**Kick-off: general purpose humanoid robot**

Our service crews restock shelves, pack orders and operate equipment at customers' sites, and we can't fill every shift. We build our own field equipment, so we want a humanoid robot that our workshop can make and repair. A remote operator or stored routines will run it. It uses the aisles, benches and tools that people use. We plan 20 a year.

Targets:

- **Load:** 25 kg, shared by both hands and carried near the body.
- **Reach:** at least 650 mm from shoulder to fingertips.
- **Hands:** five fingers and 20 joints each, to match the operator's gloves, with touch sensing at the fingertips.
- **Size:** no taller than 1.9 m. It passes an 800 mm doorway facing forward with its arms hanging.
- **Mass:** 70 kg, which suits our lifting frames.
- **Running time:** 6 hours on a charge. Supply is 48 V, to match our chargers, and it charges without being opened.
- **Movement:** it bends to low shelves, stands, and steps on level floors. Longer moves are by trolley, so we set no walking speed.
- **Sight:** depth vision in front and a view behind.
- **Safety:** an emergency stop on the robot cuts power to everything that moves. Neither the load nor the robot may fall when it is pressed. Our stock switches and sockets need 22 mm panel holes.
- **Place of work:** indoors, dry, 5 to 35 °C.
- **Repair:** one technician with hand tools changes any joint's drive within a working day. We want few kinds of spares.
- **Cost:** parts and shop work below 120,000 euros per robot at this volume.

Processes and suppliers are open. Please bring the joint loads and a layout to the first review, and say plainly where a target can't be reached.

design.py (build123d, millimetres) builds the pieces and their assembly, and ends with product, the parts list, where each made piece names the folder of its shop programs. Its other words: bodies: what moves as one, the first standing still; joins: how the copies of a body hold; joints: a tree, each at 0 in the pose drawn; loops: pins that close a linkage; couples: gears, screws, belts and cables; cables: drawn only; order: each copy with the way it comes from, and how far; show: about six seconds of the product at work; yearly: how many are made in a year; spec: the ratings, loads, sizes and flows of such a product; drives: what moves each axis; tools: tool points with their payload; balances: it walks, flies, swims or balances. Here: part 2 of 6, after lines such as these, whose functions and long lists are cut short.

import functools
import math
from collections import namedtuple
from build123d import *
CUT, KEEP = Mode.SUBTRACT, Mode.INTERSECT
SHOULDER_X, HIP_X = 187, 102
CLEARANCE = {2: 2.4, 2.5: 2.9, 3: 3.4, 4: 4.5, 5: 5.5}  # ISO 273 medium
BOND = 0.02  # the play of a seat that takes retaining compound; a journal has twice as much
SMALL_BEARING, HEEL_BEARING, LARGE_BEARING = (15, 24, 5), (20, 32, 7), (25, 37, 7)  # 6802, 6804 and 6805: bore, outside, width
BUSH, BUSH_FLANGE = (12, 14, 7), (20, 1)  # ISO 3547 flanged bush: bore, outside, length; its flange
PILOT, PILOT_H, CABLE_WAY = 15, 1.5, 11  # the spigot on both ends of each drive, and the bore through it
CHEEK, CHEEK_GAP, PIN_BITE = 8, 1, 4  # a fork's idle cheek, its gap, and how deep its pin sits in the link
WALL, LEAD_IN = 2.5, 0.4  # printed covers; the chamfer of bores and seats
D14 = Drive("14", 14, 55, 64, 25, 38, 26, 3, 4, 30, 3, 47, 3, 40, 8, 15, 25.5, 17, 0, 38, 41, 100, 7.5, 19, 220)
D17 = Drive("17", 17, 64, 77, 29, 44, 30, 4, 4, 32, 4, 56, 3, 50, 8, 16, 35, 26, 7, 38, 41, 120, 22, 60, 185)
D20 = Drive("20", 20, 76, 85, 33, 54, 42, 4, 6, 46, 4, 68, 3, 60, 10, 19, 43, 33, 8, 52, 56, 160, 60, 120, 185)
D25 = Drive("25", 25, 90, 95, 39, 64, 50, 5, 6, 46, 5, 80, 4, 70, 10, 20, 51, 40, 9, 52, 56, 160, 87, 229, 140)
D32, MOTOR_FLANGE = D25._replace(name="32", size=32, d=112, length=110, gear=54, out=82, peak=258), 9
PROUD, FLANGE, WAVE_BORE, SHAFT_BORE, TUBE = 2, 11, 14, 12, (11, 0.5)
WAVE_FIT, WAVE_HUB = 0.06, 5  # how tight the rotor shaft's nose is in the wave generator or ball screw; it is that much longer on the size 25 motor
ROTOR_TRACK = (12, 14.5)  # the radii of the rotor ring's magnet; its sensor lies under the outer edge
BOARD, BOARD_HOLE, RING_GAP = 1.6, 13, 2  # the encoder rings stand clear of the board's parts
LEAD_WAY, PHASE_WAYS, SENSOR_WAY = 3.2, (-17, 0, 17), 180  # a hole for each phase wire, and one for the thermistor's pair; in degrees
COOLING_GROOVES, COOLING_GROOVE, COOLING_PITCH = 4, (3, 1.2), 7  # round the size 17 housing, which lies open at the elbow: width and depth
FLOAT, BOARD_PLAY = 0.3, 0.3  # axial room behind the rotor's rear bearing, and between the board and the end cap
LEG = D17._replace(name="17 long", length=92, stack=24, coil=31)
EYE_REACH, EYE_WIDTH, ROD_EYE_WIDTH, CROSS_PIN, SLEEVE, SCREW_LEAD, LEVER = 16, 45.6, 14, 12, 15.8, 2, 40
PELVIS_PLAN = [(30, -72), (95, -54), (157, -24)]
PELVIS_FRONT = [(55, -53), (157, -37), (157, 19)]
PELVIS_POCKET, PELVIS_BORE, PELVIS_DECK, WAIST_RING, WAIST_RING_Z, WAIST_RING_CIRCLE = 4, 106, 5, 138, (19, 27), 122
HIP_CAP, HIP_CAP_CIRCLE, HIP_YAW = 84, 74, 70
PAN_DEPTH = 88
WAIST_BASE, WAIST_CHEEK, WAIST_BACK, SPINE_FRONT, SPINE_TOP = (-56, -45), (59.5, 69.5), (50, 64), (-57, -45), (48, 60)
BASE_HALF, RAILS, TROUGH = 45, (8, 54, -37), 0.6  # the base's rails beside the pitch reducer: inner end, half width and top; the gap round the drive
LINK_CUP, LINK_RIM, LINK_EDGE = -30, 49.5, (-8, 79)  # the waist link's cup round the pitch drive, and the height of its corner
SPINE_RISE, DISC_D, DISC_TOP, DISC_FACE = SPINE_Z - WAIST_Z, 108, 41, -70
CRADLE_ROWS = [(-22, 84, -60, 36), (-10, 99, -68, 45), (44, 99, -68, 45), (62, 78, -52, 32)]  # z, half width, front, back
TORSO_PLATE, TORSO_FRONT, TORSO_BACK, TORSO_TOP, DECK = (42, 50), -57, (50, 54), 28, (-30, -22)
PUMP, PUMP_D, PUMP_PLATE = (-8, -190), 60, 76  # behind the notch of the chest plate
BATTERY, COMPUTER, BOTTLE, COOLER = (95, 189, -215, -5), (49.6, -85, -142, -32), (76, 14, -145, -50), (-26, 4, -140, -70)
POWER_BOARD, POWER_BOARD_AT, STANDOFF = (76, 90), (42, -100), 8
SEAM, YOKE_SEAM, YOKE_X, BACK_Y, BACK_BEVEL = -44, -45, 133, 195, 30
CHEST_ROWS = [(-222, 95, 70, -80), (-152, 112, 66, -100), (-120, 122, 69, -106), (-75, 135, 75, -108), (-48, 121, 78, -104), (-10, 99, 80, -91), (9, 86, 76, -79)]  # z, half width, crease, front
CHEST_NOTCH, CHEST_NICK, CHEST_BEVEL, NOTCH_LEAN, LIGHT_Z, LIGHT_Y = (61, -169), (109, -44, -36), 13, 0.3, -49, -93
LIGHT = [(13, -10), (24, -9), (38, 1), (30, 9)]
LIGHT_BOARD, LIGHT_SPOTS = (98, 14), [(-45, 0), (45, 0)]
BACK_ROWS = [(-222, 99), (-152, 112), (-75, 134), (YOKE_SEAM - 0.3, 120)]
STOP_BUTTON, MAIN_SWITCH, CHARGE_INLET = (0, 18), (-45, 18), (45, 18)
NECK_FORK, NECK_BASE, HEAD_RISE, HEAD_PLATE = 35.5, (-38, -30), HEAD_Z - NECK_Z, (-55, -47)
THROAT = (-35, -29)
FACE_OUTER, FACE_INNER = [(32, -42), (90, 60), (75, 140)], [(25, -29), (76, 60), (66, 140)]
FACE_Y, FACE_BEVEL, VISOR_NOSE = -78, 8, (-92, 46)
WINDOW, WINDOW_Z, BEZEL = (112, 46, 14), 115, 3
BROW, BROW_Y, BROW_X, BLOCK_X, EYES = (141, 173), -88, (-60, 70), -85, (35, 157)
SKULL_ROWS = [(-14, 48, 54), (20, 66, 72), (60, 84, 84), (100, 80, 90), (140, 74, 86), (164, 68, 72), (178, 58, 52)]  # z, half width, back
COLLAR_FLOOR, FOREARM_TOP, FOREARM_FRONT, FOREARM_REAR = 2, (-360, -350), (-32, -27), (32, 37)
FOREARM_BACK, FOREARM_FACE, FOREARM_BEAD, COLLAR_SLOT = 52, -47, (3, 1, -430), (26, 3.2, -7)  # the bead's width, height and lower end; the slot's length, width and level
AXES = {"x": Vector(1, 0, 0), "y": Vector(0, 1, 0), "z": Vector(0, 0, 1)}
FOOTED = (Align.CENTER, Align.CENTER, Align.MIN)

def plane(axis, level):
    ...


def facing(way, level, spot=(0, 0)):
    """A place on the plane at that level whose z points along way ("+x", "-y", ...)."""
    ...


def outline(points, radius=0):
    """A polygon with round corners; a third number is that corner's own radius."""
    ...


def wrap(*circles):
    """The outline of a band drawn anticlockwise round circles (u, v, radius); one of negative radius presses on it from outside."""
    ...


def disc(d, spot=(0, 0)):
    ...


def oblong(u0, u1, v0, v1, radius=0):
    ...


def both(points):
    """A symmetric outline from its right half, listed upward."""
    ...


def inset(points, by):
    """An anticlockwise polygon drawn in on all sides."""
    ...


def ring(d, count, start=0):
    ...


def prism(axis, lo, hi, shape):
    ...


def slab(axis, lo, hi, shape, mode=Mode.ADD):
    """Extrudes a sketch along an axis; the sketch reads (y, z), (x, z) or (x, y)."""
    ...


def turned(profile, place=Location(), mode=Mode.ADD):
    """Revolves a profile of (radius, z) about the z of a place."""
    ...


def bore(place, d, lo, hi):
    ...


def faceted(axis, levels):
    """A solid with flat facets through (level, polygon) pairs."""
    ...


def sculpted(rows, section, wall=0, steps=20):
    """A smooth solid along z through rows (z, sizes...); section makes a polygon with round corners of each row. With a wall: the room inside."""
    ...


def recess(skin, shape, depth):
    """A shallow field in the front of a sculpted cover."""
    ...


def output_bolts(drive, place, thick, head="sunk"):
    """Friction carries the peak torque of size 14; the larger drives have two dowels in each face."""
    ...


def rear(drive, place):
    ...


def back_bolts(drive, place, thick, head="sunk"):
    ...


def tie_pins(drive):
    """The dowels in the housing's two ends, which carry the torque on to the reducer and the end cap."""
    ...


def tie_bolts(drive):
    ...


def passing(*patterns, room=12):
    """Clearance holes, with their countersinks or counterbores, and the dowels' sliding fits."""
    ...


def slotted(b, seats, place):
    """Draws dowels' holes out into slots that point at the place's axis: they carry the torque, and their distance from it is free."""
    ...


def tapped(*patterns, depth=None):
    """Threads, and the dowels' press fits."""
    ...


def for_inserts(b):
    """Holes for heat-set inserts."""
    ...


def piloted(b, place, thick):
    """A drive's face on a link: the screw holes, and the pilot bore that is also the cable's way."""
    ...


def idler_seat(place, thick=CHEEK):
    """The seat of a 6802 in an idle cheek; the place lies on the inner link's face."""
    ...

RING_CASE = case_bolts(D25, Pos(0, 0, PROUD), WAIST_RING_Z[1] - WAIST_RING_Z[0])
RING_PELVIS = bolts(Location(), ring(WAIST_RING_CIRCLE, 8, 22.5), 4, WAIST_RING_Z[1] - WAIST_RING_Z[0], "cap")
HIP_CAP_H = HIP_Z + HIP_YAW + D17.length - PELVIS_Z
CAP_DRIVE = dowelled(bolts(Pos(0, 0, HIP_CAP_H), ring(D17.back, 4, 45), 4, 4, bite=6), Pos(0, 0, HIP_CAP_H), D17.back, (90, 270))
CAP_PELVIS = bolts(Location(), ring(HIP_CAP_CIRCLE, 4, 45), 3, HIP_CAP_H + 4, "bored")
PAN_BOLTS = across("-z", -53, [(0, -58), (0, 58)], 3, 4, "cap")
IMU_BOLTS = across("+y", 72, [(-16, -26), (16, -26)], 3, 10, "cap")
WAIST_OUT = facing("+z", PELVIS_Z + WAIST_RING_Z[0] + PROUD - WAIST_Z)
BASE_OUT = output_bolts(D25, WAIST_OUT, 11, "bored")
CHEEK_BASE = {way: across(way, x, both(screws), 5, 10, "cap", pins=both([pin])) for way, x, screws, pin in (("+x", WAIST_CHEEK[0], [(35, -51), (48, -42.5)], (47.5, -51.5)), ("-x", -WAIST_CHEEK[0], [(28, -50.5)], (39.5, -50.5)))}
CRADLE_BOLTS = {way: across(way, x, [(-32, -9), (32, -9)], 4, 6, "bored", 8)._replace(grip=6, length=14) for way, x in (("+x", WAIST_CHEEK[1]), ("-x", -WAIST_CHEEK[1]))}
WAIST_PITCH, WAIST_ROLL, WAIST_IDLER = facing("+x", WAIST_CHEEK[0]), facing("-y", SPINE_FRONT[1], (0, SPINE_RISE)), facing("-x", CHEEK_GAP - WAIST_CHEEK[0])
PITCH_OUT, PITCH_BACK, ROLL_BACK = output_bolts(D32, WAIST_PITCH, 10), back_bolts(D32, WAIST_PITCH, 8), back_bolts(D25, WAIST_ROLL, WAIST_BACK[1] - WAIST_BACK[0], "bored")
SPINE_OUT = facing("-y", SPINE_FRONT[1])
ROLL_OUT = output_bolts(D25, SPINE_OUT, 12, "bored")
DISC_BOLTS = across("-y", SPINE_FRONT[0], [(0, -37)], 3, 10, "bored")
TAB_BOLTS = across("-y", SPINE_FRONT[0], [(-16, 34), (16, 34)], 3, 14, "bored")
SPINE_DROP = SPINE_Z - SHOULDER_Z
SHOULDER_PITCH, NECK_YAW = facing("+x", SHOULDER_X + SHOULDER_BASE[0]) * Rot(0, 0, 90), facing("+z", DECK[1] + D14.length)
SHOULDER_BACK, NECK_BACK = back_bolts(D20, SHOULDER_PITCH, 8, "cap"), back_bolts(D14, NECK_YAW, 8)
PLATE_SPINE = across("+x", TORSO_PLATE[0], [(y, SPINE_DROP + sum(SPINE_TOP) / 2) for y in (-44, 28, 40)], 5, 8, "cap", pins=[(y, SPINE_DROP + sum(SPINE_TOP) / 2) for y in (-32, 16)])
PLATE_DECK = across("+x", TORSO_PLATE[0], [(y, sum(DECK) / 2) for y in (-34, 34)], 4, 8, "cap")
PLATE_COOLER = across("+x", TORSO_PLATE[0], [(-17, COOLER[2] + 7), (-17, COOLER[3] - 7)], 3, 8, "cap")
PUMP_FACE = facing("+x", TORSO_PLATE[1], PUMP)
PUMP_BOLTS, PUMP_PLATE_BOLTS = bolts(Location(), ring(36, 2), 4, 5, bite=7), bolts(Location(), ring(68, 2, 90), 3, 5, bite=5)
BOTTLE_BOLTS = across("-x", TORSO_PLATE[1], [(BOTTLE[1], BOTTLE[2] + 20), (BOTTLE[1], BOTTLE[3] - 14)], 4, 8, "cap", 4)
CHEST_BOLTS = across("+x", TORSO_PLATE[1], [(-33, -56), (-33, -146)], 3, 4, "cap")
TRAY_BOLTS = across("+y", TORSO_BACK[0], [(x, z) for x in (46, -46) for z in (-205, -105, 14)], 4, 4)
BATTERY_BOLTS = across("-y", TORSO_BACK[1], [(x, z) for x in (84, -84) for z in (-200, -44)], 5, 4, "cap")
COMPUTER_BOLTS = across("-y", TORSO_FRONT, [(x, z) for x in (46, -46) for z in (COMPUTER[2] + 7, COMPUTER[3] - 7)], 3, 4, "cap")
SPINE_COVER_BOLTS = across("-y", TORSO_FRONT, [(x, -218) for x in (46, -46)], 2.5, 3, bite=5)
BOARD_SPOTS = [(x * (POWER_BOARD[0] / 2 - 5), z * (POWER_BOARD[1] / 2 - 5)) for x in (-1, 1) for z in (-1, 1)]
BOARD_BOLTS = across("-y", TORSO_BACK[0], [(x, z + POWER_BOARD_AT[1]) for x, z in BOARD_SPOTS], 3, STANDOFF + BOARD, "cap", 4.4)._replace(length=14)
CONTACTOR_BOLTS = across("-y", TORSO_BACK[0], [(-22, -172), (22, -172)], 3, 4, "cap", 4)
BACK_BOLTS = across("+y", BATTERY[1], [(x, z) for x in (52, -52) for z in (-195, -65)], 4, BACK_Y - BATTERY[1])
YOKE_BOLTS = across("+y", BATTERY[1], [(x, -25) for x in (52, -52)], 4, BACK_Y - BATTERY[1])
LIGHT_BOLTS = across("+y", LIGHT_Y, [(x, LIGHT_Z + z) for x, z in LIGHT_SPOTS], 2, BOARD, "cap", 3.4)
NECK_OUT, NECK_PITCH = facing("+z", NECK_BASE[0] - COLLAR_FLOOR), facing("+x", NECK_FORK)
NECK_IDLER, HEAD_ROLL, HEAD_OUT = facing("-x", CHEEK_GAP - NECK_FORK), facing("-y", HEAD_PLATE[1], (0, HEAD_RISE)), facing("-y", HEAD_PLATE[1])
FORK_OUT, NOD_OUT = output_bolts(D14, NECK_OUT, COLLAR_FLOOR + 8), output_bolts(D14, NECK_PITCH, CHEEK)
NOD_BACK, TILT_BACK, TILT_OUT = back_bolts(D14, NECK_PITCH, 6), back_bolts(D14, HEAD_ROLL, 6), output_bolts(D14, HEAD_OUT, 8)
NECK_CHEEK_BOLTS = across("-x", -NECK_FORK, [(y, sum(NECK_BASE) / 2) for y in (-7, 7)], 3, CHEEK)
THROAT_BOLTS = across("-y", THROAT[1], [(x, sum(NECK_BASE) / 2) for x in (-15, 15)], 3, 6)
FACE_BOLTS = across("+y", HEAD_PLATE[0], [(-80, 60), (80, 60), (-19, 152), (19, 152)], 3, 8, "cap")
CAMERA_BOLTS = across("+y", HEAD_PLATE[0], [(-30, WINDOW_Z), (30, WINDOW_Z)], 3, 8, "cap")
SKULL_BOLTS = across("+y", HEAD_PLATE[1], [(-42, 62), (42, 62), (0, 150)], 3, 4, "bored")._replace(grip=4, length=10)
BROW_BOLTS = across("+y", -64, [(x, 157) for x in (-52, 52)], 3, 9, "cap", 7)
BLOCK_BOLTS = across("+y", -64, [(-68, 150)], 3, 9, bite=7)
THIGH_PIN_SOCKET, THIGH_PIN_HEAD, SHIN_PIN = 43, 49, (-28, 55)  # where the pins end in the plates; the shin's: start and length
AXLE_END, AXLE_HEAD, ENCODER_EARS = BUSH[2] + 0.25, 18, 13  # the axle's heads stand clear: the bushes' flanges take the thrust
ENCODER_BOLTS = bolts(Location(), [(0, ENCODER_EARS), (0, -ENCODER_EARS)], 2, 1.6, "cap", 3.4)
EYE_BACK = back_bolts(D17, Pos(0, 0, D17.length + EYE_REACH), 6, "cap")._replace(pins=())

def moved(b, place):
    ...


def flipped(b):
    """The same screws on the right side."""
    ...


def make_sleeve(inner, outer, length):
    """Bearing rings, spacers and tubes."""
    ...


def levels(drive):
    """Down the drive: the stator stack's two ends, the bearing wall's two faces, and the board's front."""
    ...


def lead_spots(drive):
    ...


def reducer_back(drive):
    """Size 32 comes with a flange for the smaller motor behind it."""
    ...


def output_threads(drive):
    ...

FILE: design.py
def make_reducer_output(drive):
    """Output flange with the inner race, and the flexspline."""
    r, teeth, way = drive.out / 2, drive.size * 1.27, TUBE[0] / 2 + 0.02
    with BuildPart() as output:
        turned([(way, PILOT_H), (PILOT / 2 - 0.4, PILOT_H), (PILOT / 2 - 0.01, PILOT_H - 0.4), (PILOT / 2 - 0.01, 0), (r, 0), (r, -5.1), (r + 1.9, -7), (r, -8.9), (r, -FLANGE - 1), (teeth, -FLANGE - 1),
                (teeth, reducer_back(drive) + 5), (teeth - 0.7, reducer_back(drive) + 5), (teeth - 0.7, -FLANGE - 1), (way, -FLANGE - 1)])
        tapped(output_threads(drive))
    return output.part


def make_wave_generator(drive):
    r, back = drive.size * 1.27 - 0.8, reducer_back(drive)
    with BuildPart() as plug:
        turned([(WAVE_BORE / 2, back + 5), (r, back + 5), (r, back + 10), (r - 1, back + 10), (r - 2, back + 8.5), (r - 3, back + 10), (WAVE_BORE / 2, back + 10)])
        if drive is D25:
            turned([(WAVE_BORE / 2, back + 10), (10, back + 10), (10, back + 10 + WAVE_HUB), (WAVE_BORE / 2, back + 10 + WAVE_HUB)])
        if drive is D32:
            turned([(WAVE_BORE / 2, 5 - drive.gear), (10, 5 - drive.gear), (10, back + 5), (WAVE_BORE / 2, back + 5)])
    return plug.part


def cooling_grooves(drive):
    width, depth = COOLING_GROOVE
    return [(drive.d / 2 - depth, z - width, z) for z in (-drive.gear - COOLING_PITCH * (k + 1) for k in range(COOLING_GROOVES if drive is D17 else 0))]


def make_housing(drive):
    _, seat, wall, behind, board = levels(drive)
    r, stator, end = drive.d / 2, drive.stator / 2 + 0.025, board - BOARD - 1.5
    with BuildPart() as housing:
        turned([(stator + 0.4, -drive.gear), (r, -drive.gear), (r, end), (drive.board / 2 + 0.5, end), (drive.board / 2 + 0.1, end + 0.4), (drive.board / 2 + 0.1, board), (drive.brake_d / 2 + 0.025, board),
                (drive.brake_d / 2 + 0.025, behind), (10.5, behind), (10.5, behind + 1 - FLOAT), (12.01, behind + 1 - FLOAT), (12.01, wall - 0.4), (12.4, wall), (stator - 1, wall), (stator - 1, seat), (stator, seat), (stator, -drive.gear - 0.4)])
        for seat in tie_bolts(drive).seats:
            bore(seat, CLEARANCE[drive.tie], 0, drive.length)
        for spot in lead_spots(drive):
            bore(Pos(*spot), LEAD_WAY, behind, wall)
        if drive is not D14:
            tapped(tie_pins(drive))
        for floor, low, high in cooling_grooves(drive):
            turned([(floor, low), (r, low), (r, high), (floor, high)], mode=CUT)
    return housing.part


def make_end_cap(drive):
    r, spigot, board = drive.d / 2, drive.board / 2 + 0.07, levels(drive)[4] - BOARD
    with BuildPart() as cap:
        turned([(spigot - 1.3, board - BOARD_PLAY), (spigot - 0.3, board - BOARD_PLAY), (spigot, board - BOARD_PLAY - 0.3), (spigot, board - 1.5), (r, board - 1.5), (r, 0.3 - drive.length), (r - 0.3, -drive.length), (PILOT / 2 - 0.01, -drive.length),
                (PILOT / 2 - 0.01, 0.4 - drive.length - PILOT_H), (PILOT / 2 - 0.4, -drive.length - PILOT_H), (CABLE_WAY / 2, -drive.length - PILOT_H), (CABLE_WAY / 2, board - 3.5), (CABLE_WAY / 2 + 0.6, board - 2.9), (spigot - 1.3, board - 2.9)])
        passing(tie_bolts(drive), *([] if drive is D14 else [tie_pins(drive)._replace(thick=10)]))
        tapped(back_bolts(drive, Location(), 8), depth=drive.length + board - 2.9)
    return cap.part


def make_rotor_shaft(drive):
    front, back, wall, behind, board = levels(drive)
    gear, seat, way = -drive.gear, drive.bore / 2 - 0.02, SHAFT_BORE / 2
    nose = [(8.48, gear - 1.5), (8.48, gear - 2), (seat, gear - 2)] if seat > 9 else [(seat, gear - 1.5)]
    tip, tight = gear + 10 + WAVE_HUB * (drive is D25), (WAVE_BORE + WAVE_FIT) / 2
    with BuildPart() as shaft:
        turned([(way, tip), (6.7, tip), (tight, tip - 0.3), (tight, gear + 4), (7.5, gear + 3.5), (7.5, gear - 1.5), *nose, (seat, back - 2), (seat + 1.2, back - 2), (seat + 1.2, wall + 1), (8.8, wall + 1),
                (8.8, wall), (7.5, wall), (7.5, behind + 1), (7.47, behind + 0.9), (7.47, board + 3.6), (7.2, board + 3.3), (way, board + 3.3)])
    return shaft.part


def make_stator(drive):
    front, back, *_ = levels(drive)
    r, air, tall = drive.stator / 2, drive.air / 2, (drive.coil - drive.stack) / 2
    with BuildPart() as stator:
        turned([(air, front), (air + 1.3, front), (air + 1.3, front + tall - 1), (air + 2.3, front + tall), (r - 2.6, front + tall), (r - 1.6, front + tall - 1), (r - 1.6, front), (r, front),
                (r, back), (r - 1.6, back), (r - 1.6, back - tall + 1), (r - 2.6, back - tall), (air + 2.3, back - tall), (air + 1.3, back - tall + 1), (air + 1.3, back), (air, back)])
    return stator.part


def make_rotor(drive):
    front, back, *_ = levels(drive)
    with BuildPart() as rotor:
        slab("z", back - 2, front + 2, disc(drive.air - 1))
        slab("z", back - 2, front + 2, disc(drive.bore), CUT)
    return rotor.part


def make_brake_coil(drive):
    behind = levels(drive)[3]
    with BuildPart() as coil:
        turned([(10, behind), (drive.brake_d / 2, behind), (drive.brake_d / 2, behind - drive.brake), (10, behind - drive.brake), (10, behind - drive.brake + 1), (14.3, behind - drive.brake + 1),
                (14.3, behind - drive.brake + 2.6), (10, behind - drive.brake + 2.6)])
        for spot in lead_spots(drive):
            bore(Pos(*spot), LEAD_WAY, behind - drive.brake, behind)
    return coil.part


def make_brake_disc(drive):
    low = levels(drive)[3] - drive.brake
    with BuildPart() as rotor:
        turned([(7.5, low), (9.5, low), (9.5, low + 1.2), (14, low + 1.2), (14, low + 2.4), (9.5, low + 2.4), (9.5, low + 5), (7.5, low + 5)])
    return rotor.part


def make_cable_tube(drive):
    return make_sleeve(TUBE[0] - 2 * TUBE[1], TUBE[0], -levels(drive)[4] - 1.5)


def make_rotor_encoder_ring():
    inner, outer = ROTOR_TRACK
    with BuildPart() as magnet:
        turned([(7.5, 2.9), (7.5, 1.6), (inner, 1.6), (inner, 0), (outer, 0), (outer, 2.5), (9, 2.5), (9, 2.9)])
    return magnet.part


def make_driver_board(d):
    with BuildPart() as board:
        Cylinder(d / 2, BOARD, align=FOOTED)
        Hole(BOARD_HOLE / 2)
    return board.part


def make_ball_screw_case():
    back, seat = -LEG.gear, (SMALL_BEARING[1] + BOND) / 2
    with BuildPart() as case:
        turned([(seat, back - 1.5), (LEG.stator / 2, back - 1.5), (LEG.stator / 2, back), (LEG.d / 2, back), (LEG.d / 2, back + 9), (18, back + 14), (15, back + 22), (15, back + 116), (13, back + 120), (7.05, back + 120),
                (7.05, back + 114), (12.1, back + 114), (12.1, back + 15), (6.05, back + 15), (6.05, back + 13.2), (12, back + 13.2), (12, back + 4.5), (10.5, back + 4.5), (10.5, back + 3.5), (seat, back + 3.5)])
        tapped(tie_bolts(LEG))
        passing(tie_pins(LEG))
    return case.part


def make_ball_screw_spindle():
    back = -LEG.gear
    with BuildPart() as spindle:
        turned([(WAVE_BORE / 2, back + 5), (11.5, back + 5), (11.5, back + 13), (6, back + 13), (6, back + 112), (0, back + 112), (0, back + 10), (WAVE_BORE / 2, back + 10)])
    return spindle.part


def make_ball_screw_rod():
    """Nut, thrust rod and eye; the origin is the eye's centre."""
    with BuildPart() as rod:
        turned([(6.1, -116), (12, -116), (12, -98), (ROD_EYE_WIDTH / 2, -98), (ROD_EYE_WIDTH / 2, -14.5), (6.5, -14), (6.5, -8), (0, -8), (0, -18), (6.1, -18)])
        slab("y", -ROD_EYE_WIDTH / 2, ROD_EYE_WIDTH / 2, disc(22))
        slab("y", -ROD_EYE_WIDTH / 2, ROD_EYE_WIDTH / 2, disc(CROSS_PIN + 0.04), CUT)
    return rod.part


def make_drive_eye():
    """The anchor of a ball screw drive: two bushed lugs; the origin is the pin's centre."""
    half, floor = EYE_WIDTH / 2 - BUSH_FLANGE[1], EYE_REACH - 6
    with BuildPart() as eye:
        slab("z", floor, EYE_REACH, oblong(-17, 17, -half, half, 4))
        for way in (1, -1):
            slab("y", *sorted((way * half, way * (half - 6.5))), wrap((0, 0, 9.5), (12, floor, 0), (-12, floor, 0)))
        slab("y", -half, half, disc(BUSH[1]), CUT)
        slab("z", floor, EYE_REACH, disc(PILOT), CUT)
        passing(EYE_BACK)
    return eye.part


def make_bush(size=BUSH, collar=BUSH_FLANGE):
    """The origin lies on the flange's free face."""
    bore_r, outer_r, length, (flange, thick) = size[0] / 2 + 0.035, size[1] / 2, size[2], collar
    with BuildPart() as bush:
        turned([(bore_r, 0.05), (flange / 2, 0.05), (flange / 2, thick), (outer_r, thick), (outer_r, length - 0.4), (outer_r - 0.3, length), (bore_r, length)])
    return bush.part


def headed_pin(d, low, high, head, height):
    """A pin with a head above high, and an M5 thread in its lower end."""
    turned([(0, low), (d / 2 - 0.5, low), (d / 2, low + 0.5), (d / 2, high), (head / 2, high), (head / 2, high + height - 0.4), (head / 2 - 0.4, high + height), (0, high + height)])
    bore(Pos(0, 0, low), 5, 0, 14)


def make_long_cross_pin():
    """It passes through the outer thigh plate, and stands in a socket of the inner one."""
    with BuildPart() as pin:
        headed_pin(CROSS_PIN - 0.02, -THIGH_PIN_SOCKET, THIGH_PIN_HEAD, 16, 3)
    return pin.part


def make_axle(span):
    """The through axle of a knee or ankle, pressed into a link of that width; the origin lies on the link's outer face."""
    with BuildPart() as axle:
        headed_pin(CROSS_PIN + 0.02, -span - AXLE_END, AXLE_END, AXLE_HEAD, 1.7)
    return axle.part


def make_magnet_screw():
    """Its flange retains the axle, and holds the encoder's magnet."""
    with BuildPart() as screw:
        turned([(0, -10), (2, -10), (2.5, -9.5), (2.5, 0), (AXLE_HEAD / 2, 0), (AXLE_HEAD / 2, 1.5), (0, 1.5)])
        for x in (-6.5, 6.5):  # for a pin spanner
            bore(Pos(x, 0), 2.2, 0.4, 1.5)
    return screw.part


def make_pivot_encoder():
    with BuildPart() as encoder:
        slab("z", 0, ENCODER_BOLTS.grip, wrap((10, 0, 1), (0, ENCODER_EARS, 3), (-10, 0, 1), (0, -ENCODER_EARS, 3)))
        turned([(0, 0), (10.5, 0), (10.5, 3.4), (9.9, 4), (0, 4)])
        passing(ENCODER_BOLTS)
    return encoder.part


def make_collar(drive, d, height):
    """A skirt on a drive's output, which hides its running gap; the origin is the output face."""
    with BuildPart() as collar:
        turned([(PILOT / 2, 0), (drive.d / 2 + 0.7, 0), (drive.d / 2 + 0.7, -height), (d / 2 - 0.5, -height), (d / 2, 0.5 - height), (d / 2, COLLAR_FLOOR - 1), (d / 2 - 1, COLLAR_FLOOR), (PILOT / 2, COLLAR_FLOOR)])
        pattern = output_bolts(drive, Location(), 10)
        for seat in (*pattern.seats, *pattern.pins):
            bore(seat, CLEARANCE[drive.screw], 0, COLLAR_FLOOR)
    return collar.part


def make_forearm_collar():
    with BuildPart() as collar:
        add(make_collar(D14, 62, 38))
        slab("y", -40, 40, wrap(*((x, COLLAR_SLOT[2], COLLAR_SLOT[1] / 2) for x in (-COLLAR_SLOT[0] / 2, COLLAR_SLOT[0] / 2))), CUT)
    return collar.part


# ======== Pelvis and waist
def pelvis_facets():
    """A plane on each front facet of the beam, and the facet's half width."""
    corners = [Vector(*p) for p in [(-x, y) for x, y in reversed(PELVIS_PLAN)] + PELVIS_PLAN]
    return [(Plane((a + b) / 2, b - a, (b - a).cross(AXES["z"])), (b - a).length / 2) for a, b in zip(corners, corners[1:])]


def make_pelvis_beam():
    with BuildPart() as beam:
        slab("z", PELVIS_FRONT[0][1], 0, outline(both([*PELVIS_PLAN, *[(x, -y) for x, y in reversed(PELVIS_PLAN)]])))
        slab("z", 0, WAIST_RING_Z[0], disc(WAIST_RING - 4))
        slab("y", -80, 80, outline(both(PELVIS_FRONT)), KEEP)
        for k, (facet, half) in enumerate(pelvis_facets()):  # pockets between triangular ribs
            w, way = half - 3, 1 if k > 2 else -1
            low = [-34, -41, -48][min(k, 4 - k)]
            fields = [[(-w, low), (w, low), (w, -4), (-w, -4)]] if k == 2 else [[(-way * w, low), (way * w, -4), (-way * w, -4)][::way], [(way * w, low), (way * w, -8), (-way * (w - 7), low)][::way]]
            for field in fields:
                extrude(outline(field, 2.2).moved(facet.location), amount=PELVIS_POCKET, dir=-facet.z_dir, mode=CUT)
        slab("z", -60, 20, disc(PELVIS_BORE), CUT)
        for x in (HIP_X, -HIP_X):
            slab("z", -60, 0, disc(D17.d + 0.4, (x, 0)), CUT)
            slab("z", 0, 20, disc(HIP_CAP + 1, (x, 0)), CUT)
            slab("z", -60, -38, disc(79, (x, 0)), CUT)  # room for the collar
            tapped(moved(CAP_PELVIS, Pos(x, 0)))
        for way in (1, -1):  # pockets from below
            for half in (1, -1):
                slab("z", -60, -PELVIS_DECK, outline([(way * u, half * v) for u, v in ((14, 12), (14, 63), (26, 63), (84, 47), (58, 12))], 5.5), CUT)
        tapped(moved(RING_PELVIS, Pos(0, 0, WAIST_RING_Z[0])), PAN_BOLTS, IMU_BOLTS)
    return beam.part


def make_waist_ring():
    r, h = WAIST_RING / 2, WAIST_RING_Z[1] - WAIST_RING_Z[0]
    with BuildPart() as plate:
        turned([(D25.out / 2 + 1, 0), (r, 0), (r, h - 1.5), (r - 1.5, h), (D25.out / 2 + 1, h)])
        passing(RING_CASE, RING_PELVIS)
        slotted(RING_CASE, (RING_CASE.pins[1], RING_CASE.spare[1]), Location())
    return plate.part


def make_hip_cap():
    r, top = HIP_CAP / 2, HIP_CAP_H + 4
    with BuildPart() as cap:
        turned([(PILOT / 2, HIP_CAP_H), (D17.d / 2 + 0.2, HIP_CAP_H), (D17.d / 2 + 0.2, 0), (r, 0), (r, top - 1), (r - 1, top), (PILOT / 2, top)])
        passing(CAP_DRIVE, CAP_PELVIS)
        slotted(CAP_DRIVE, CAP_DRIVE.pins, Location())
    return cap.part


def make_pelvis_pan():
    top = PELVIS_FRONT[0][1]
    with BuildPart() as pan:
        turned([(0, -PAN_DEPTH - 3), (34, -PAN_DEPTH - 3), (48.5, -76), (48.5, top - 2), (PELVIS_BORE / 2 + 1, top - 2), (PELVIS_BORE / 2 + 1, top), (46, top), (46, -75), (33, -PAN_DEPTH - 0.5), (0, -PAN_DEPTH - 0.5)])
        for way in (1, -1):
            slab("z", top - 4, top, oblong(-7, 7, *sorted((way * 47, way * 64)), 2))
        passing(PAN_BOLTS)
    return pan.part


def make_inertial_unit():
    with BuildPart() as unit:
        slab("y", 72, 82, oblong(-21, 21, -38, -14, 3))
        passing(IMU_BOLTS)
    return unit.part


def make_waist_base():
    """The pitch drive lies in a trough; two rails take its torque from the cheek to the yaw drive."""
    side, (inner, half, top), step = WAIST_CHEEK[0], RAILS, WAIST_CHEEK[0] + reducer_back(D32) - 1
    with BuildPart() as base:
        slab("z", *WAIST_BASE, oblong(-side, side, -BASE_HALF, BASE_HALF))
        slab("z", WAIST_BASE[0], top, outline(both([(half, side), (half, inner + 9), (BASE_HALF, inner, 9), (BASE_HALF, inner - 5)])).rotate(Axis.Z, -90))
        slab("z", WAIST_BASE[0] - 4, WAIST_BASE[0], disc(2 * BASE_HALF - 2))
        slab("z", WAIST_OUT.position.Z, WAIST_BASE[0], disc(D25.out))
        slab("x", -side, step, disc(2 * (LINK_RIM + TROUGH)), CUT)
        slab("x", step, side, disc(D32.d + 2 * TROUGH), CUT)
        slab("z", WAIST_BASE[0], top, oblong(BASE_HALF - 5, side + 10, -20, 20, 6), CUT)  # open where the trough would leave a skin
        piloted(BASE_OUT._replace(thick=30), WAIST_OUT, 30)
        passing(BASE_OUT, room=25)
        slab("z", WAIST_BASE[0] + 2, top, oblong(-5, 5, -half, half), CUT)  # the cables' groove
        tapped(*CHEEK_BASE.values())
    return base.part


def waist_cheek(way):
    lo, hi = WAIST_CHEEK if way == "+x" else (-WAIST_CHEEK[1], -WAIST_CHEEK[0])
    half, top = RAILS[1:] if way == "+x" else (BASE_HALF, WAIST_BASE[1])
    slab("x", lo, hi, wrap((0, 0, 39), (3 - half, top - 3, 3), (3 - half, WAIST_BASE[0] + 3, 3), (half - 3, WAIST_BASE[0] + 3, 3), (half - 3, top - 3, 3)))
    passing(CHEEK_BASE[way])
    tapped(CRADLE_BOLTS[way], depth=10)


def make_waist_drive_cheek():
    with BuildPart() as cheek:
        waist_cheek("+x")
        piloted(PITCH_OUT, WAIST_PITCH, 10)
    return cheek.part


def make_waist_idle_cheek():
    with BuildPart() as cheek:
        waist_cheek("-x")
        idler_seat(WAIST_IDLER, 10)
        slab("x", -WAIST_CHEEK[1], -WAIST_CHEEK[0], oblong(-28, 28, -41, -19, 6.5), CUT)
    return cheek.part


def make_waist_cradle():
    def body(wall):
        return faceted("z", [(z + wall * (0.9 if z < 0 else -0.9), inset(both([(half - 24, front), (half, front + 20), (half, back - 12), (half - 12, back)]), wall)) for z, half, front, back in CRADLE_ROWS])

    side = WAIST_CHEEK[1]
    with BuildPart() as cradle:
        add(body(0))
        for way in (1, -1):
            add(body(3) & prism("x", *sorted((way * side, way * 110)), oblong(-50.5, 60, -40, 70)), mode=CUT)
        slab("x", -side, side, oblong(-50.5, 60, -40, 70), CUT)
        slab("x", -57, 57, oblong(-54, 60, -40, 70), CUT)
        slab("x", WAIST_CHEEK[0] + reducer_back(D32) - 1, WAIST_CHEEK[0], disc(D32.d + 2), CUT)
        add(faceted("y", [(y, [(-57 - flare, 77), (-57 - flare, 23 - drop), (-49 - flare, 15 - drop), (49 + flare, 15 - drop), (57 + flare, 23 - drop), (57 + flare, 77)]) for y, flare, drop in ((-70, 19, 23), (-56, 0, 0), (-49, 0, 0))]), mode=CUT)
        slab("z", -33, -13, oblong(side, side + 12, -5, 5), CUT)  # a cable's way
        for way, pattern in CRADLE_BOLTS.items():
            for seat in pattern.seats:
                add(Solid.make_cylinder(6.5, 35, Plane(seat)) & body(0.5))
            passing(pattern, room=40)
    return cradle.part


def make_waist_link():
    """A cup round the pitch drive's end, and a wall behind the roll drive, on one deep corner."""
    floor, (low, high) = (CHEEK_GAP - WAIST_CHEEK[0], WAIST_CHEEK[0] - D32.length), LINK_EDGE
    with BuildPart() as link:
        slab("x", floor[0], LINK_CUP, wrap((0, 0, LINK_RIM), (WAIST_BACK[1], low - 6, 0), (WAIST_BACK[1], high, 0), (WAIST_BACK[0] - 10, high, 0)))
        slab("y", *WAIST_BACK, wrap((0, SPINE_RISE, 40), (floor[0], high, 0), (floor[0], low, 0), (LINK_CUP + 6, low + 6, 6)))
        slab("x", floor[1], LINK_CUP, disc(D25.d + 0.6), CUT)
        slab("y", -LINK_RIM, WAIST_BACK[0], disc(D25.d + 0.6, (0, SPINE_RISE)), CUT)
        piloted(PITCH_BACK, rear(D32, WAIST_PITCH), 8)
        piloted(ROLL_BACK, rear(D25, WAIST_ROLL), WAIST_BACK[1] - WAIST_BACK[0])
    return link.part


def make_spine_bracket():
    half = TORSO_PLATE[0]
    with BuildPart() as bracket:
        slab("y", *SPINE_FRONT, wrap((0, 0, half), (half, SPINE_TOP[1], 0), (-half, SPINE_TOP[1], 0)))
        slab("z", *SPINE_TOP, oblong(-half, half, SPINE_FRONT[0], 46))
        piloted(ROLL_OUT, SPINE_OUT, 12)
        slab("y", SPINE_FRONT[0], SPINE_FRONT[0] + 6, oblong(-5, 5, 0, 70), CUT)  # the cables' groove
        plates = moved(PLATE_SPINE, Pos(0, 0, -SPINE_DROP))
        tapped(plates, flipped(plates), DISC_BOLTS, TAB_BOLTS)
    return bracket.part


def make_abdomen_disc():
    r, back = DISC_D / 2, SPINE_FRONT[0]
    with BuildPart() as cover:
        turned([(0, 10), (r - 5.6, 10), (r - 5.6, 7), (r - 1, 7), (r - 1, 0), (r - 8, 0), (r - 8, 7.5), (0, 7.5)], facing("-y", back))
        slab("y", DISC_FACE, back, oblong(-60, 60, DISC_TOP, 60), CUT)
        slab("y", DISC_FACE, back - 7, outline(both([(22, 26), (29, DISC_TOP)])), CUT)  # seat of the tab
        for seat in (*DISC_BOLTS.seats, *TAB_BOLTS.seats):
            add(Solid.make_cylinder(5, 7 if seat.position.Z > 0 else 9, Plane(seat)))
        slab("y", back - 7, back - 4, oblong(-34, 34, 22, DISC_TOP))
        slab("y", back - 9, back - 6, oblong(-24, 24, 22, 25.7))
        passing(DISC_BOLTS, TAB_BOLTS)
    return cover.part


def make_abdomen_rim():
    r = DISC_D / 2
    with BuildPart() as rim:
        turned([(r - 5.5, 7), (r, 7), (r, 11), (r - 2, 13), (r - 4.5, 13), (r - 5.5, 10)], facing("-y", SPINE_FRONT[0]))
        slab("y", DISC_FACE, SPINE_FRONT[0], outline(both([(25, 30), (30, DISC_TOP), (30, 60)])), CUT)
    return rim.part


def make_spine_cover():
    top, low = CHEST_NOTCH[1] - 23, SPINE_DROP + DISC_TOP + 5
    with BuildPart() as cover:
        add(faceted("y", [(y, inset(both([(TORSO_PLATE[1], low), (TORSO_PLATE[1], top - 5), (TORSO_PLATE[1] - 5, top)]), by)) for y, by in ((TORSO_FRONT - 5, 2), (TORSO_FRONT - 3, 0), (TORSO_FRONT, 0))]))
        add(faceted("y", [(y, inset(both([(19, low + 3), (14, top - 8)]), by)) for y, by in ((TORSO_FRONT - 9, 4), (TORSO_FRONT - 5, 0))]))
        passing(SPINE_COVER_BOLTS)
    return cover.part

def make_abdomen_tab():
    with BuildPart() as tab:
        slab("y", DISC_FACE - 1, SPINE_FRONT[0] - 7, outline(both([(21.7, 26.3), (28.6, DISC_TOP + 1)]), 1.5))
        slab("x", -30, 30, outline([(DISC_FACE - 1, 20), (-50, 20), (-50, DISC_TOP + 1), (DISC_FACE - 1, DISC_TOP + 1, 3)]), KEEP)
        passing(TAB_BOLTS)
    return tab.part


# ======== Torso
def make_torso_plate():
    """Lies about its own middle plane, so that it serves on both sides."""
    shift, bottom = Pos(-sum(TORSO_PLATE) / 2, 0, 0), SPINE_DROP + SPINE_TOP[0]
    with BuildPart() as plate:
        slab("x", -4, 4, outline([(TORSO_FRONT, bottom, 2), (TORSO_BACK[0], bottom, 2), (TORSO_BACK[0], TORSO_TOP, 2), (-30, TORSO_TOP, 8), (-38, -8, 8), (TORSO_FRONT, -28, 4)]))
        slab("x", -4, 4, disc(PUMP_D + 0.4, PUMP), CUT)
        slab("x", -4, 4, disc(PILOT), CUT)
        slab("x", -4, 4, oblong(-8, 36, -114, -75, 8), CUT)
        slab("x", -4, 4, oblong(-44, -26, -130, -70, 8), CUT)
        passing(*(moved(b, shift) for b in (SHOULDER_BACK, PLATE_SPINE, PLATE_DECK, PLATE_COOLER, BOTTLE_BOLTS)))
        tapped(moved(PUMP_PLATE_BOLTS, shift * PUMP_FACE), moved(CHEST_BOLTS, shift), depth=8)
        tapped(*(moved(b._replace(seats=b.seats[:len(b.seats) // 2]), shift) for b in (TRAY_BOLTS, COMPUTER_BOLTS, SPINE_COVER_BOLTS)))
    return plate.part


def make_neck_deck():
    with BuildPart() as deck:
        slab("z", *DECK, oblong(-TORSO_PLATE[0], TORSO_PLATE[0], -39, 39))
        piloted(NECK_BACK, rear(D14, NECK_YAW), 8)
        tapped(PLATE_DECK, flipped(PLATE_DECK))
    return deck.part


def make_battery_tray():
    with BuildPart() as tray:
        slab("y", *TORSO_BACK, outline(both([(BATTERY[0], BATTERY[2]), (BATTERY[0], BATTERY[3]), (56, TORSO_TOP - 4)]), 6))
        slab("y", *TORSO_BACK, oblong(-26, 26, -42, 10, 8), CUT)
        for x in (-74, 74):
            slab("y", *TORSO_BACK, oblong(x - 12, x + 12, -185, -58, 8), CUT)
        slab("y", *TORSO_BACK, oblong(-26, 26, -132, -68, 8), CUT)
        passing(TRAY_BOLTS, BATTERY_BOLTS)
        tapped(BOARD_BOLTS, CONTACTOR_BOLTS, depth=4)
    return tray.part


def make_battery():
    with BuildPart() as pack:
        slab("z", BATTERY[2], BATTERY[3], outline(both([(BATTERY[0], TORSO_BACK[1]), (BATTERY[0], BATTERY[1] - 28), (BATTERY[0] - 28, BATTERY[1])]), 5))
        tapped(BATTERY_BOLTS, BACK_BOLTS, YOKE_BOLTS)
        for seat in (*BOARD_BOLTS.seats, *CONTACTOR_BOLTS.seats):  # room for the screws' tips
            bore(seat, 6, -6, -4)
    return pack.part


def make_computer():
    half, front, low, high = COMPUTER
    with BuildPart() as computer:
        slab("y", TORSO_FRONT - 4, TORSO_FRONT, oblong(-half, half, low, high, 4))
        slab("y", front + 10, TORSO_FRONT - 4, oblong(-half + 4, half - 4, low + 14, high - 14, 3))
        for x in range(-40, 41, 8):  # cooling fins
            slab("y", front, front + 10, oblong(x - 1, x + 1, low + 14, high - 26))
        passing(COMPUTER_BOLTS)
    return computer.part


def make_power_board():
    with BuildPart() as board:
        Box(*POWER_BOARD, BOARD, align=FOOTED)
        with Locations(*BOARD_SPOTS):
            Hole(1.6)
    return board.part


def make_contactor():
    with BuildPart() as relay:
        slab("y", TORSO_BACK[0] - 4, TORSO_BACK[0], oblong(-27, 27, -186, -158, 3))
        slab("y", 26, TORSO_BACK[0] - 4, oblong(-17, 17, -186, -158, 3))
        passing(CONTACTOR_BOLTS)
    return relay.part


def pump_threads():
    return [moved(PUMP_BOLTS, facing(way, x)) for way, x in (("+x", TORSO_PLATE[1]), ("-x", -TORSO_PLATE[1]))]


def make_pump():
    with BuildPart() as pump:
        slab("x", -TORSO_PLATE[1], TORSO_PLATE[1], disc(PUMP_D))
        for x in (-30, -18, -6, 14):
            turned([(PUMP_D / 2 - 1.5, 0), (PUMP_D, 0), (PUMP_D, 3), (PUMP_D / 2 - 1.5, 3)], facing("+x", x), CUT)
        tapped(*pump_threads())
    return pump.part


def make_pump_plate():
    with BuildPart() as plate:
        turned([(8, 0), (PUMP_PLATE / 2, 0), (PUMP_PLATE / 2, 4.6), (PUMP_PLATE / 2 - 0.4, 5), (8, 5)])
        passing(PUMP_BOLTS, PUMP_PLATE_BOLTS)
    return plate.part


def make_bottle():
    """The outside of the accumulator and of the reservoir."""
    (x, _, low, high), y = BOTTLE, 0
    with BuildPart() as bottle:
        turned([(0, low), (14, low), (20, low + 8), (20, high - 8), (14, high), (0, high)], Pos(x, y))
        slab("x", TORSO_PLATE[1], x - 15, oblong(y - 7, y + 7, low + 10, high - 8))
        tapped(moved(BOTTLE_BOLTS, Pos(0, -BOTTLE[1])))
    return bottle.part


def make_cooler():
    front, back, low, high = COOLER
    with BuildPart() as cooler:
        slab("y", front, back, oblong(-TORSO_PLATE[0], TORSO_PLATE[0], low, high, 2))
        turned([(11, 0), (28, 0), (28, 12), (11, 12)], facing("-y", back, (0, (low + high) / 2)), CUT)
        tapped(PLATE_COOLER, flipped(PLATE_COOLER))
    return cooler.part


def chest_section(half, crease, front):
    return both([(crease / 3, front, 200), (crease, front + 7, 6), (half, SEAM - 5, 3), (half, SEAM + 30, 0)])


def chest_notch(grow):
    """The opening over the pump; its bevel leans with the chest."""
    half, top = CHEST_NOTCH
    edges = [[(x, y + (top - z) * NOTCH_LEAN, z) for x, z in both([(half + grow + flare, -240), (half + grow + flare, top + grow + flare - 11), (half + grow + flare - 11, top + grow + flare)])]
             for y, flare in ((-112, CHEST_BEVEL + 2), (-96, CHEST_BEVEL + 1), (-84, 0), (-30, 0))]
    return Solid.make_loft([Wire.make_polygon(points) for points in edges], ruled=True)


def make_chest_plate():
    skin, top = sculpted(CHEST_ROWS, chest_section), CHEST_ROWS[-1][0]
    with BuildPart() as chest:
        add(skin)
        add(sculpted(CHEST_ROWS, chest_section, 3).cut(chest_notch(3)), mode=CUT)
        add(chest_notch(0), mode=CUT)
        slab("y", SEAM - 0.3, 0, oblong(-150, 150, -240, 20), CUT)
        slab("y", TORSO_FRONT - 0.5, 0, oblong(-TORSO_PLATE[1] - 1, TORSO_PLATE[1] + 1, -240, -158), CUT)
        slab("y", -120, 0, outline(both([(30, top - 9), (41, top + 1)])), CUT)  # neckline
        for way in (1, -1):  # notches at the shoulders, and panel lines
            slab("y", -120, 0, oblong(*sorted((way * CHEST_NICK[0], way * 140)), *CHEST_NICK[1:], 2), CUT)
            for line in ([(40, -48), (72, -48), (72, -50), (40, -50)], [(0, -129), (68, -129), (96, -155), (94.5, -156.5), (67, -131), (0, -131)], [(107, -82), (109, -82), (109, -124), (107, -124)]):
                recess(skin, outline([(way * x, z) for x, z in line]), 1.2)
            for pattern in [CHEST_BOLTS if way > 0 else flipped(CHEST_BOLTS)]:
                for seat in pattern.seats:  # arms that reach past the computer to the frame
                    x, y, z = seat.position
                    add(prism("z", z - 5, z + 5, oblong(*sorted((x, x + way * pattern.grip)), -110, y + 6)) & skin.moved(Pos(0, 1.5, 0)))
                passing(pattern)
        for seat in LIGHT_BOLTS.seats:
            add(Solid.make_cylinder(3.5, 12, Plane(seat * Rot(180, 0, 0))) & skin.moved(Pos(0, 1.5, 0)))
        for_inserts(LIGHT_BOLTS)
        slab("y", -120, LIGHT_Y, outline(both(LIGHT), 2).moved(Pos(0, LIGHT_Z)), CUT)
    return chest.part


def make_light_diffuser():
    with BuildPart() as diffuser:
        slab("y", -104.5, LIGHT_Y - 5, outline(inset(both(LIGHT), 0.1), 2).moved(Pos(0, LIGHT_Z)))
    return diffuser.part


def make_light_board():
    with BuildPart() as board:
        Box(*LIGHT_BOARD, BOARD, align=FOOTED)
        with Locations(*LIGHT_SPOTS):
            Hole(1.1)
    return board.part


def back_section(half):
    return both([(half, SEAM - 20), (half, 30), (BATTERY[0] + 5, 120), (BATTERY[0] + 5, BACK_Y - BACK_BEVEL), (BATTERY[0] + 5 - BACK_BEVEL, BACK_Y)])


def make_back_cover():
    def body(wall):
        return faceted("z", [(z, inset(back_section(half + 0.5), wall)) for z, half in BACK_ROWS])

    with BuildPart() as cover:
        add(body(0))
        add(body(WALL), mode=CUT)
        slab("y", -90, SEAM, oblong(-150, 150, -240, 20), CUT)
        for seat in BACK_BOLTS.seats:
            add(Solid.make_cylinder(8, BACK_BOLTS.grip - 1, Plane(seat)))
        passing(BACK_BOLTS)
        for z in range(-170, -80, 12):  # vents
            slab("x", -150, 150, oblong(0, 44, z, z + 4, 1.9), CUT)
            slab("y", BATTERY[1], BACK_Y, oblong(-36, 36, z, z + 4, 1.9), CUT)
    return cover.part


def make_yoke_cover():
    def body(wall):
        front = [(120 - wall, YOKE_SEAM - wall), (YOKE_X - wall, -20), (YOKE_X - wall, 48 - wall), (72, 64 - wall)]
        plan = [(YOKE_X - 8 - wall, SEAM + wall), (YOKE_X + 1, SEAM + 10 + wall), (YOKE_X + 1, 40 - wall), (BATTERY[0] + 5 - wall, 120), (BATTERY[0] + 5 - wall, BACK_Y - BACK_BEVEL - wall / 2),
                (BATTERY[0] + 5 - BACK_BEVEL - wall / 2, BACK_Y - wall)]
        side = [(SEAM + wall, -60), (BACK_Y + 1, -60), (BACK_Y + 1, 44 - wall), (150, 62 - wall), (60, 66 - wall), (-18, 66 - wall), (SEAM + wall, 38 - wall)]
        return (prism("y", -60, 210, outline(both(front))) & prism("z", -60, 70, outline(both(plan)))) & prism("x", -140, 140, outline(side))

    top = CHEST_ROWS[-1][0] + 0.3
    with BuildPart() as yoke:
        add(body(0))
        add(faceted("z", [(top, both([(70, -76), (88, -48), (88, -40)])), (top + 20, both([(60, -58), (70, -46), (70, -40)]))]))  # collar
        for way in (1, -1):  # ribs
            for x in (84, 100, 116):
                slab("x", *sorted((way * x, way * (x + 3))), outline([(SEAM - 5, top + 1), (SEAM + 2, top + 1), (-16, 115 - x * 0.6), (-30, 114 - x * 0.6), (SEAM - 5, 36)]))
        add(body(WALL), mode=CUT)
        slab("z", top - 1, 80, oblong(-56, 56, -46, 54, 22), CUT)  # the neck's well
        slab("y", -90, -30, outline(both([(37, top - 1), (37, top + 1.1), (40, top + 2), (58, top + 22), (52, 80)])), CUT)
        slab("y", -60, -30, oblong(-72, 72, -60, top), CUT)
        slab("x", -140, 140, wrap((0, 0, D20.d / 2 + 1), (-D20.d / 2 - 1, -60, 0), (D20.d / 2 + 1, -60, 0)), CUT)
        for seat in YOKE_BOLTS.seats:
            add(Solid.make_cylinder(8, YOKE_BOLTS.grip - 1, Plane(seat)))
        passing(YOKE_BOLTS)
        for spot in (STOP_BUTTON, MAIN_SWITCH, CHARGE_INLET):
            bore(facing("+y", BACK_Y, spot), 22.3, -5, 0)  # IEC 60947-5-1 panel holes
    return yoke.part


def make_stop_button():
    with BuildPart() as button:
        turned([(0, -40), (11, -40), (11, 0), (15, 0), (15, 6), (9, 8), (9, 14), (20, 14), (20, 20), (14, 25), (0, 26)])
    return button.part


def make_main_switch():
    with BuildPart() as switch:
        turned([(0, -40), (11, -40), (11, 0), (14.5, 0), (14.5, 5), (12, 8), (0, 8)])
        slab("z", 8, 20, oblong(-2.5, 2.5, -11, 11, 2))
    return switch.part


def make_charge_inlet():
    with BuildPart() as inlet:
        turned([(0, -40), (11, -40), (11, 0), (14.5, 0), (14.5, 3), (11, 3), (11, 10), (9, 10), (9, -4), (0, -4)])
        for spot in ring(9, 4, 45):
            bore(Pos(*spot), 2.6, -16, -4)
        slab("z", -4, 10, oblong(7.5, 9.5, -1.5, 1.5))  # key
    return inlet.part


def make_panel_nut():
    with BuildPart() as nut:
        slab("z", 0, 5, outline(ring(31, 8)))
        Hole(11)
    return nut.part


# ======== Neck and head
def neck_cheek():
    return wrap((0, 0, 23), (-14, NECK_BASE[0] + 2, 2), (14, NECK_BASE[0] + 2, 2))


def make_neck_fork():
    with BuildPart() as fork:
        slab("z", *NECK_BASE, outline(both([(22, THROAT[1]), (NECK_FORK, -19), (NECK_FORK, 19), (22, 28)])))
        slab("x", NECK_FORK, NECK_FORK + CHEEK, neck_cheek())
        passing(FORK_OUT)
        slab("z", *NECK_BASE, disc(CABLE_WAY), CUT)
        slab("z", NECK_BASE[1] - 4, NECK_BASE[1], oblong(-4.5, 4.5, 0, 40), CUT)
        piloted(NOD_OUT, NECK_PITCH, CHEEK)
        tapped(NECK_CHEEK_BOLTS, THROAT_BOLTS)
    return fork.part


def make_throat_plate():
    """The V in front of the neck."""
    with BuildPart() as plate:
        slab("y", *THROAT, outline(both([(20, NECK_BASE[0], 2), (33, 8, 2), (25, 8, 2), (0, -31, 12)])))
        passing(THROAT_BOLTS)
    return plate.part


def make_neck_cheek():
    with BuildPart() as cheek:
        slab("x", -NECK_FORK - CHEEK, -NECK_FORK, neck_cheek())
        idler_seat(NECK_IDLER)
        passing(NECK_CHEEK_BOLTS)
    return cheek.part


def make_neck_link():
    floor, back = (CHEEK_GAP - NECK_FORK, NECK_FORK - D14.length), HEAD_PLATE[1] + D14.length
    with BuildPart() as link:
        slab("x", *floor, wrap((0, 0, 23), (back + 6, 32, 0), (back + 6, HEAD_RISE, 0), (0, HEAD_RISE - 10, 10)))
        slab("y", back, back + 6, wrap((0, HEAD_RISE, 23), (floor[0], HEAD_RISE, 0), (floor[0], 32, 0), (floor[1] + 7, 38, 6)))
        piloted(NOD_BACK, rear(D14, NECK_PITCH), 6)
        piloted(TILT_BACK, rear(D14, HEAD_ROLL), 6)
    return link.part


def make_head_plate():
    with BuildPart() as plate:
        slab("y", *HEAD_PLATE, outline(both([(20, -22, 12), (42, 22, 10), (44, 50, 6), (84, 54, 3), (84, 66, 3), (46, 74, 6), (27, 160, 5)])))
        slab("y", *HEAD_PLATE, oblong(-24, 24, 28, 100, 14), CUT)
        piloted(TILT_OUT, HEAD_OUT, 8)
        passing(FACE_BOLTS, CAMERA_BOLTS)
        tapped(SKULL_BOLTS, depth=8)
    return plate.part


def make_head_frame():
    back, outer = HEAD_PLATE[0], both(FACE_OUTER)
    with BuildPart() as frame:
        add(Solid.make_loft([outline(inset([*FACE_OUTER[:2], (FACE_OUTER[2][0] - 3, 156), (3 - FACE_OUTER[2][0], 156), *outer[-2:]], by), 14 - by).outer_wire().moved(plane("y", y).location)
                             for y, by in ((FACE_Y, FACE_BEVEL), (FACE_Y + 12, 0), (back, 0))], ruled=True))
        slab("y", FACE_Y, back, oblong(-90, 90, FACE_OUTER[2][1], 170), CUT)
        slab("y", -64, back, outline(both([(FACE_OUTER[2][0], FACE_OUTER[2][1]), (73, 164, 3)])))
        slab("y", FACE_Y, back, outline(both([(*FACE_INNER[0], 8), (*FACE_INNER[1], 8), (*FACE_INNER[2], 4)])), CUT)
        slab("y", FACE_Y, -64, outline(both([(FACE_INNER[2][0] + 1.25, 130), (FACE_INNER[2][0] - 1.25, 150)])), CUT)
        for x in (EYES[0], -EYES[0]):
            slab("y", -64, back, disc(6, (x, EYES[1])), CUT)
        passing(BROW_BOLTS, BLOCK_BOLTS)
        tapped(FACE_BOLTS)
    return frame.part


def window(by=0):
    return oblong(by - WINDOW[0] / 2, WINDOW[0] / 2 - by, WINDOW_Z - WINDOW[1] / 2 + by, WINDOW_Z + WINDOW[1] / 2 - by, WINDOW[2] - by)


def make_visor():
    def facets(back):
        """Four flat facets that meet at the nose."""
        nose, z = VISOR_NOSE
        upper = faceted("z", [(level, [(-90, y + 13 + back), (0, y + back), (90, y + 13 + back), (90, -40), (-90, -40)]) for level, y in ((-40, nose - 5), (150, nose + 6))])
        lower = faceted("z", [(level, [(-95, y + 11 + back), (0, y + back), (95, y + 11 + back), (95, -40), (-95, -40)]) for level, y in ((-41, nose + 14), (151, nose - 17))])
        return upper & lower

    edge = both([(*FACE_INNER[0], 8), (*FACE_INNER[1], 8), (*FACE_INNER[2], 4)])
    with BuildPart() as visor:
        slab("y", -110, -66, outline(inset(edge, 0.1)))
        add(facets(0), mode=KEEP)
        add(facets(2) & prism("y", -110, -60, outline(inset(edge, 2))), mode=CUT)
        slab("y", -110, -66, window(-0.1), CUT)
    return visor.part


def make_camera_bezel():
    with BuildPart() as bezel:
        slab("y", -91, -76, window())
        slab("y", -91, -76, window(BEZEL), CUT)
    return bezel.part


def make_depth_camera():
    with BuildPart() as camera:
        slab("y", -89, HEAD_PLATE[0], window(BEZEL + 0.05))
        for x, d in ((-27, 26), (2, 18)):
            turned([(d / 2 - 2, 0), (d / 2, 0), (d / 2, 1), (d / 2 - 2, 1)], facing("+y", -89, (x, WINDOW_Z)), CUT)
        tapped(CAMERA_BOLTS)
    return camera.part


def make_brow_bar():
    with BuildPart() as bar:
        slab("y", BROW_Y, -64, outline([(BROW_X[0], BROW[0], 0), (BROW_X[1], BROW[0], 3), (BROW_X[1], BROW[1], 7), (BROW_X[0], BROW[1], 0)]))
        chamfer(bar.faces().sort_by(Axis.Y)[0].edges(), 1.5)
        for x in (-EYES[0], EYES[0]):
            turned([(0, 0), (10, 0), (7.05, 3), (7.05, 24), (0, 24)], facing("+y", BROW_Y, (x, EYES[1])), CUT)
        for_inserts(BROW_BOLTS)
    return bar.part


def make_brow_block():
    with BuildPart() as block:
        slab("y", BROW_Y - 1, -64, oblong(BLOCK_X, BROW_X[0] - 0.3, *BROW, 3))
        chamfer(block.faces().sort_by(Axis.Y)[0].edges(), 2)
        for z in range(BROW[0] + 7, BROW[1] - 5, 4):  # microphone slots
            slab("y", BROW_Y - 1, BROW_Y, oblong(BLOCK_X + 6, BROW_X[0] - 6, z, z + 1.2), CUT)
        for_inserts(BLOCK_BOLTS)
    return block.part


def make_camera():
    with BuildPart() as camera:
        turned([(0, -18), (7, -18), (7, 0), (5, 0), (4.5, -1), (0, -0.2)])
    return camera.part


def skull_section(half, back):
    return [(-half, -90, 0), (half, -90, 0), (half, back * 0.3, half * 0.7), (half * 0.5, back, half * 0.4), (-half * 0.5, back, half * 0.4), (-half, back * 0.3, half * 0.7)]


def make_skull():
    skin, top = sculpted(SKULL_ROWS, skull_section), SKULL_ROWS[-1][0]
    with BuildPart() as skull:
        add(skin)
        add(sculpted(SKULL_ROWS, skull_section, WALL + 0.5) & prism("z", -30, top - WALL, oblong(-100, 100, -100, 100)), mode=CUT)
        slab("y", -100, HEAD_PLATE[0] + 0.3, oblong(-100, 100, -30, 200), CUT)
        slab("y", -60, -42, oblong(-100, 100, 50, 70), CUT)
        for seat in SKULL_BOLTS.seats:  # screw towers
            add(Solid.make_cylinder(5.5, 150, Plane(seat)) & skin.moved(Pos(0, -1, 0)))
        passing(SKULL_BOLTS, room=150)
        add(prism("y", 66, 100, disc(20, (0, 100))) & skin.moved(Pos(0, -1, 0)))
        slab("y", 60, 100, disc(14.1, (0, 100)), CUT)  # rear camera
    return skull.part
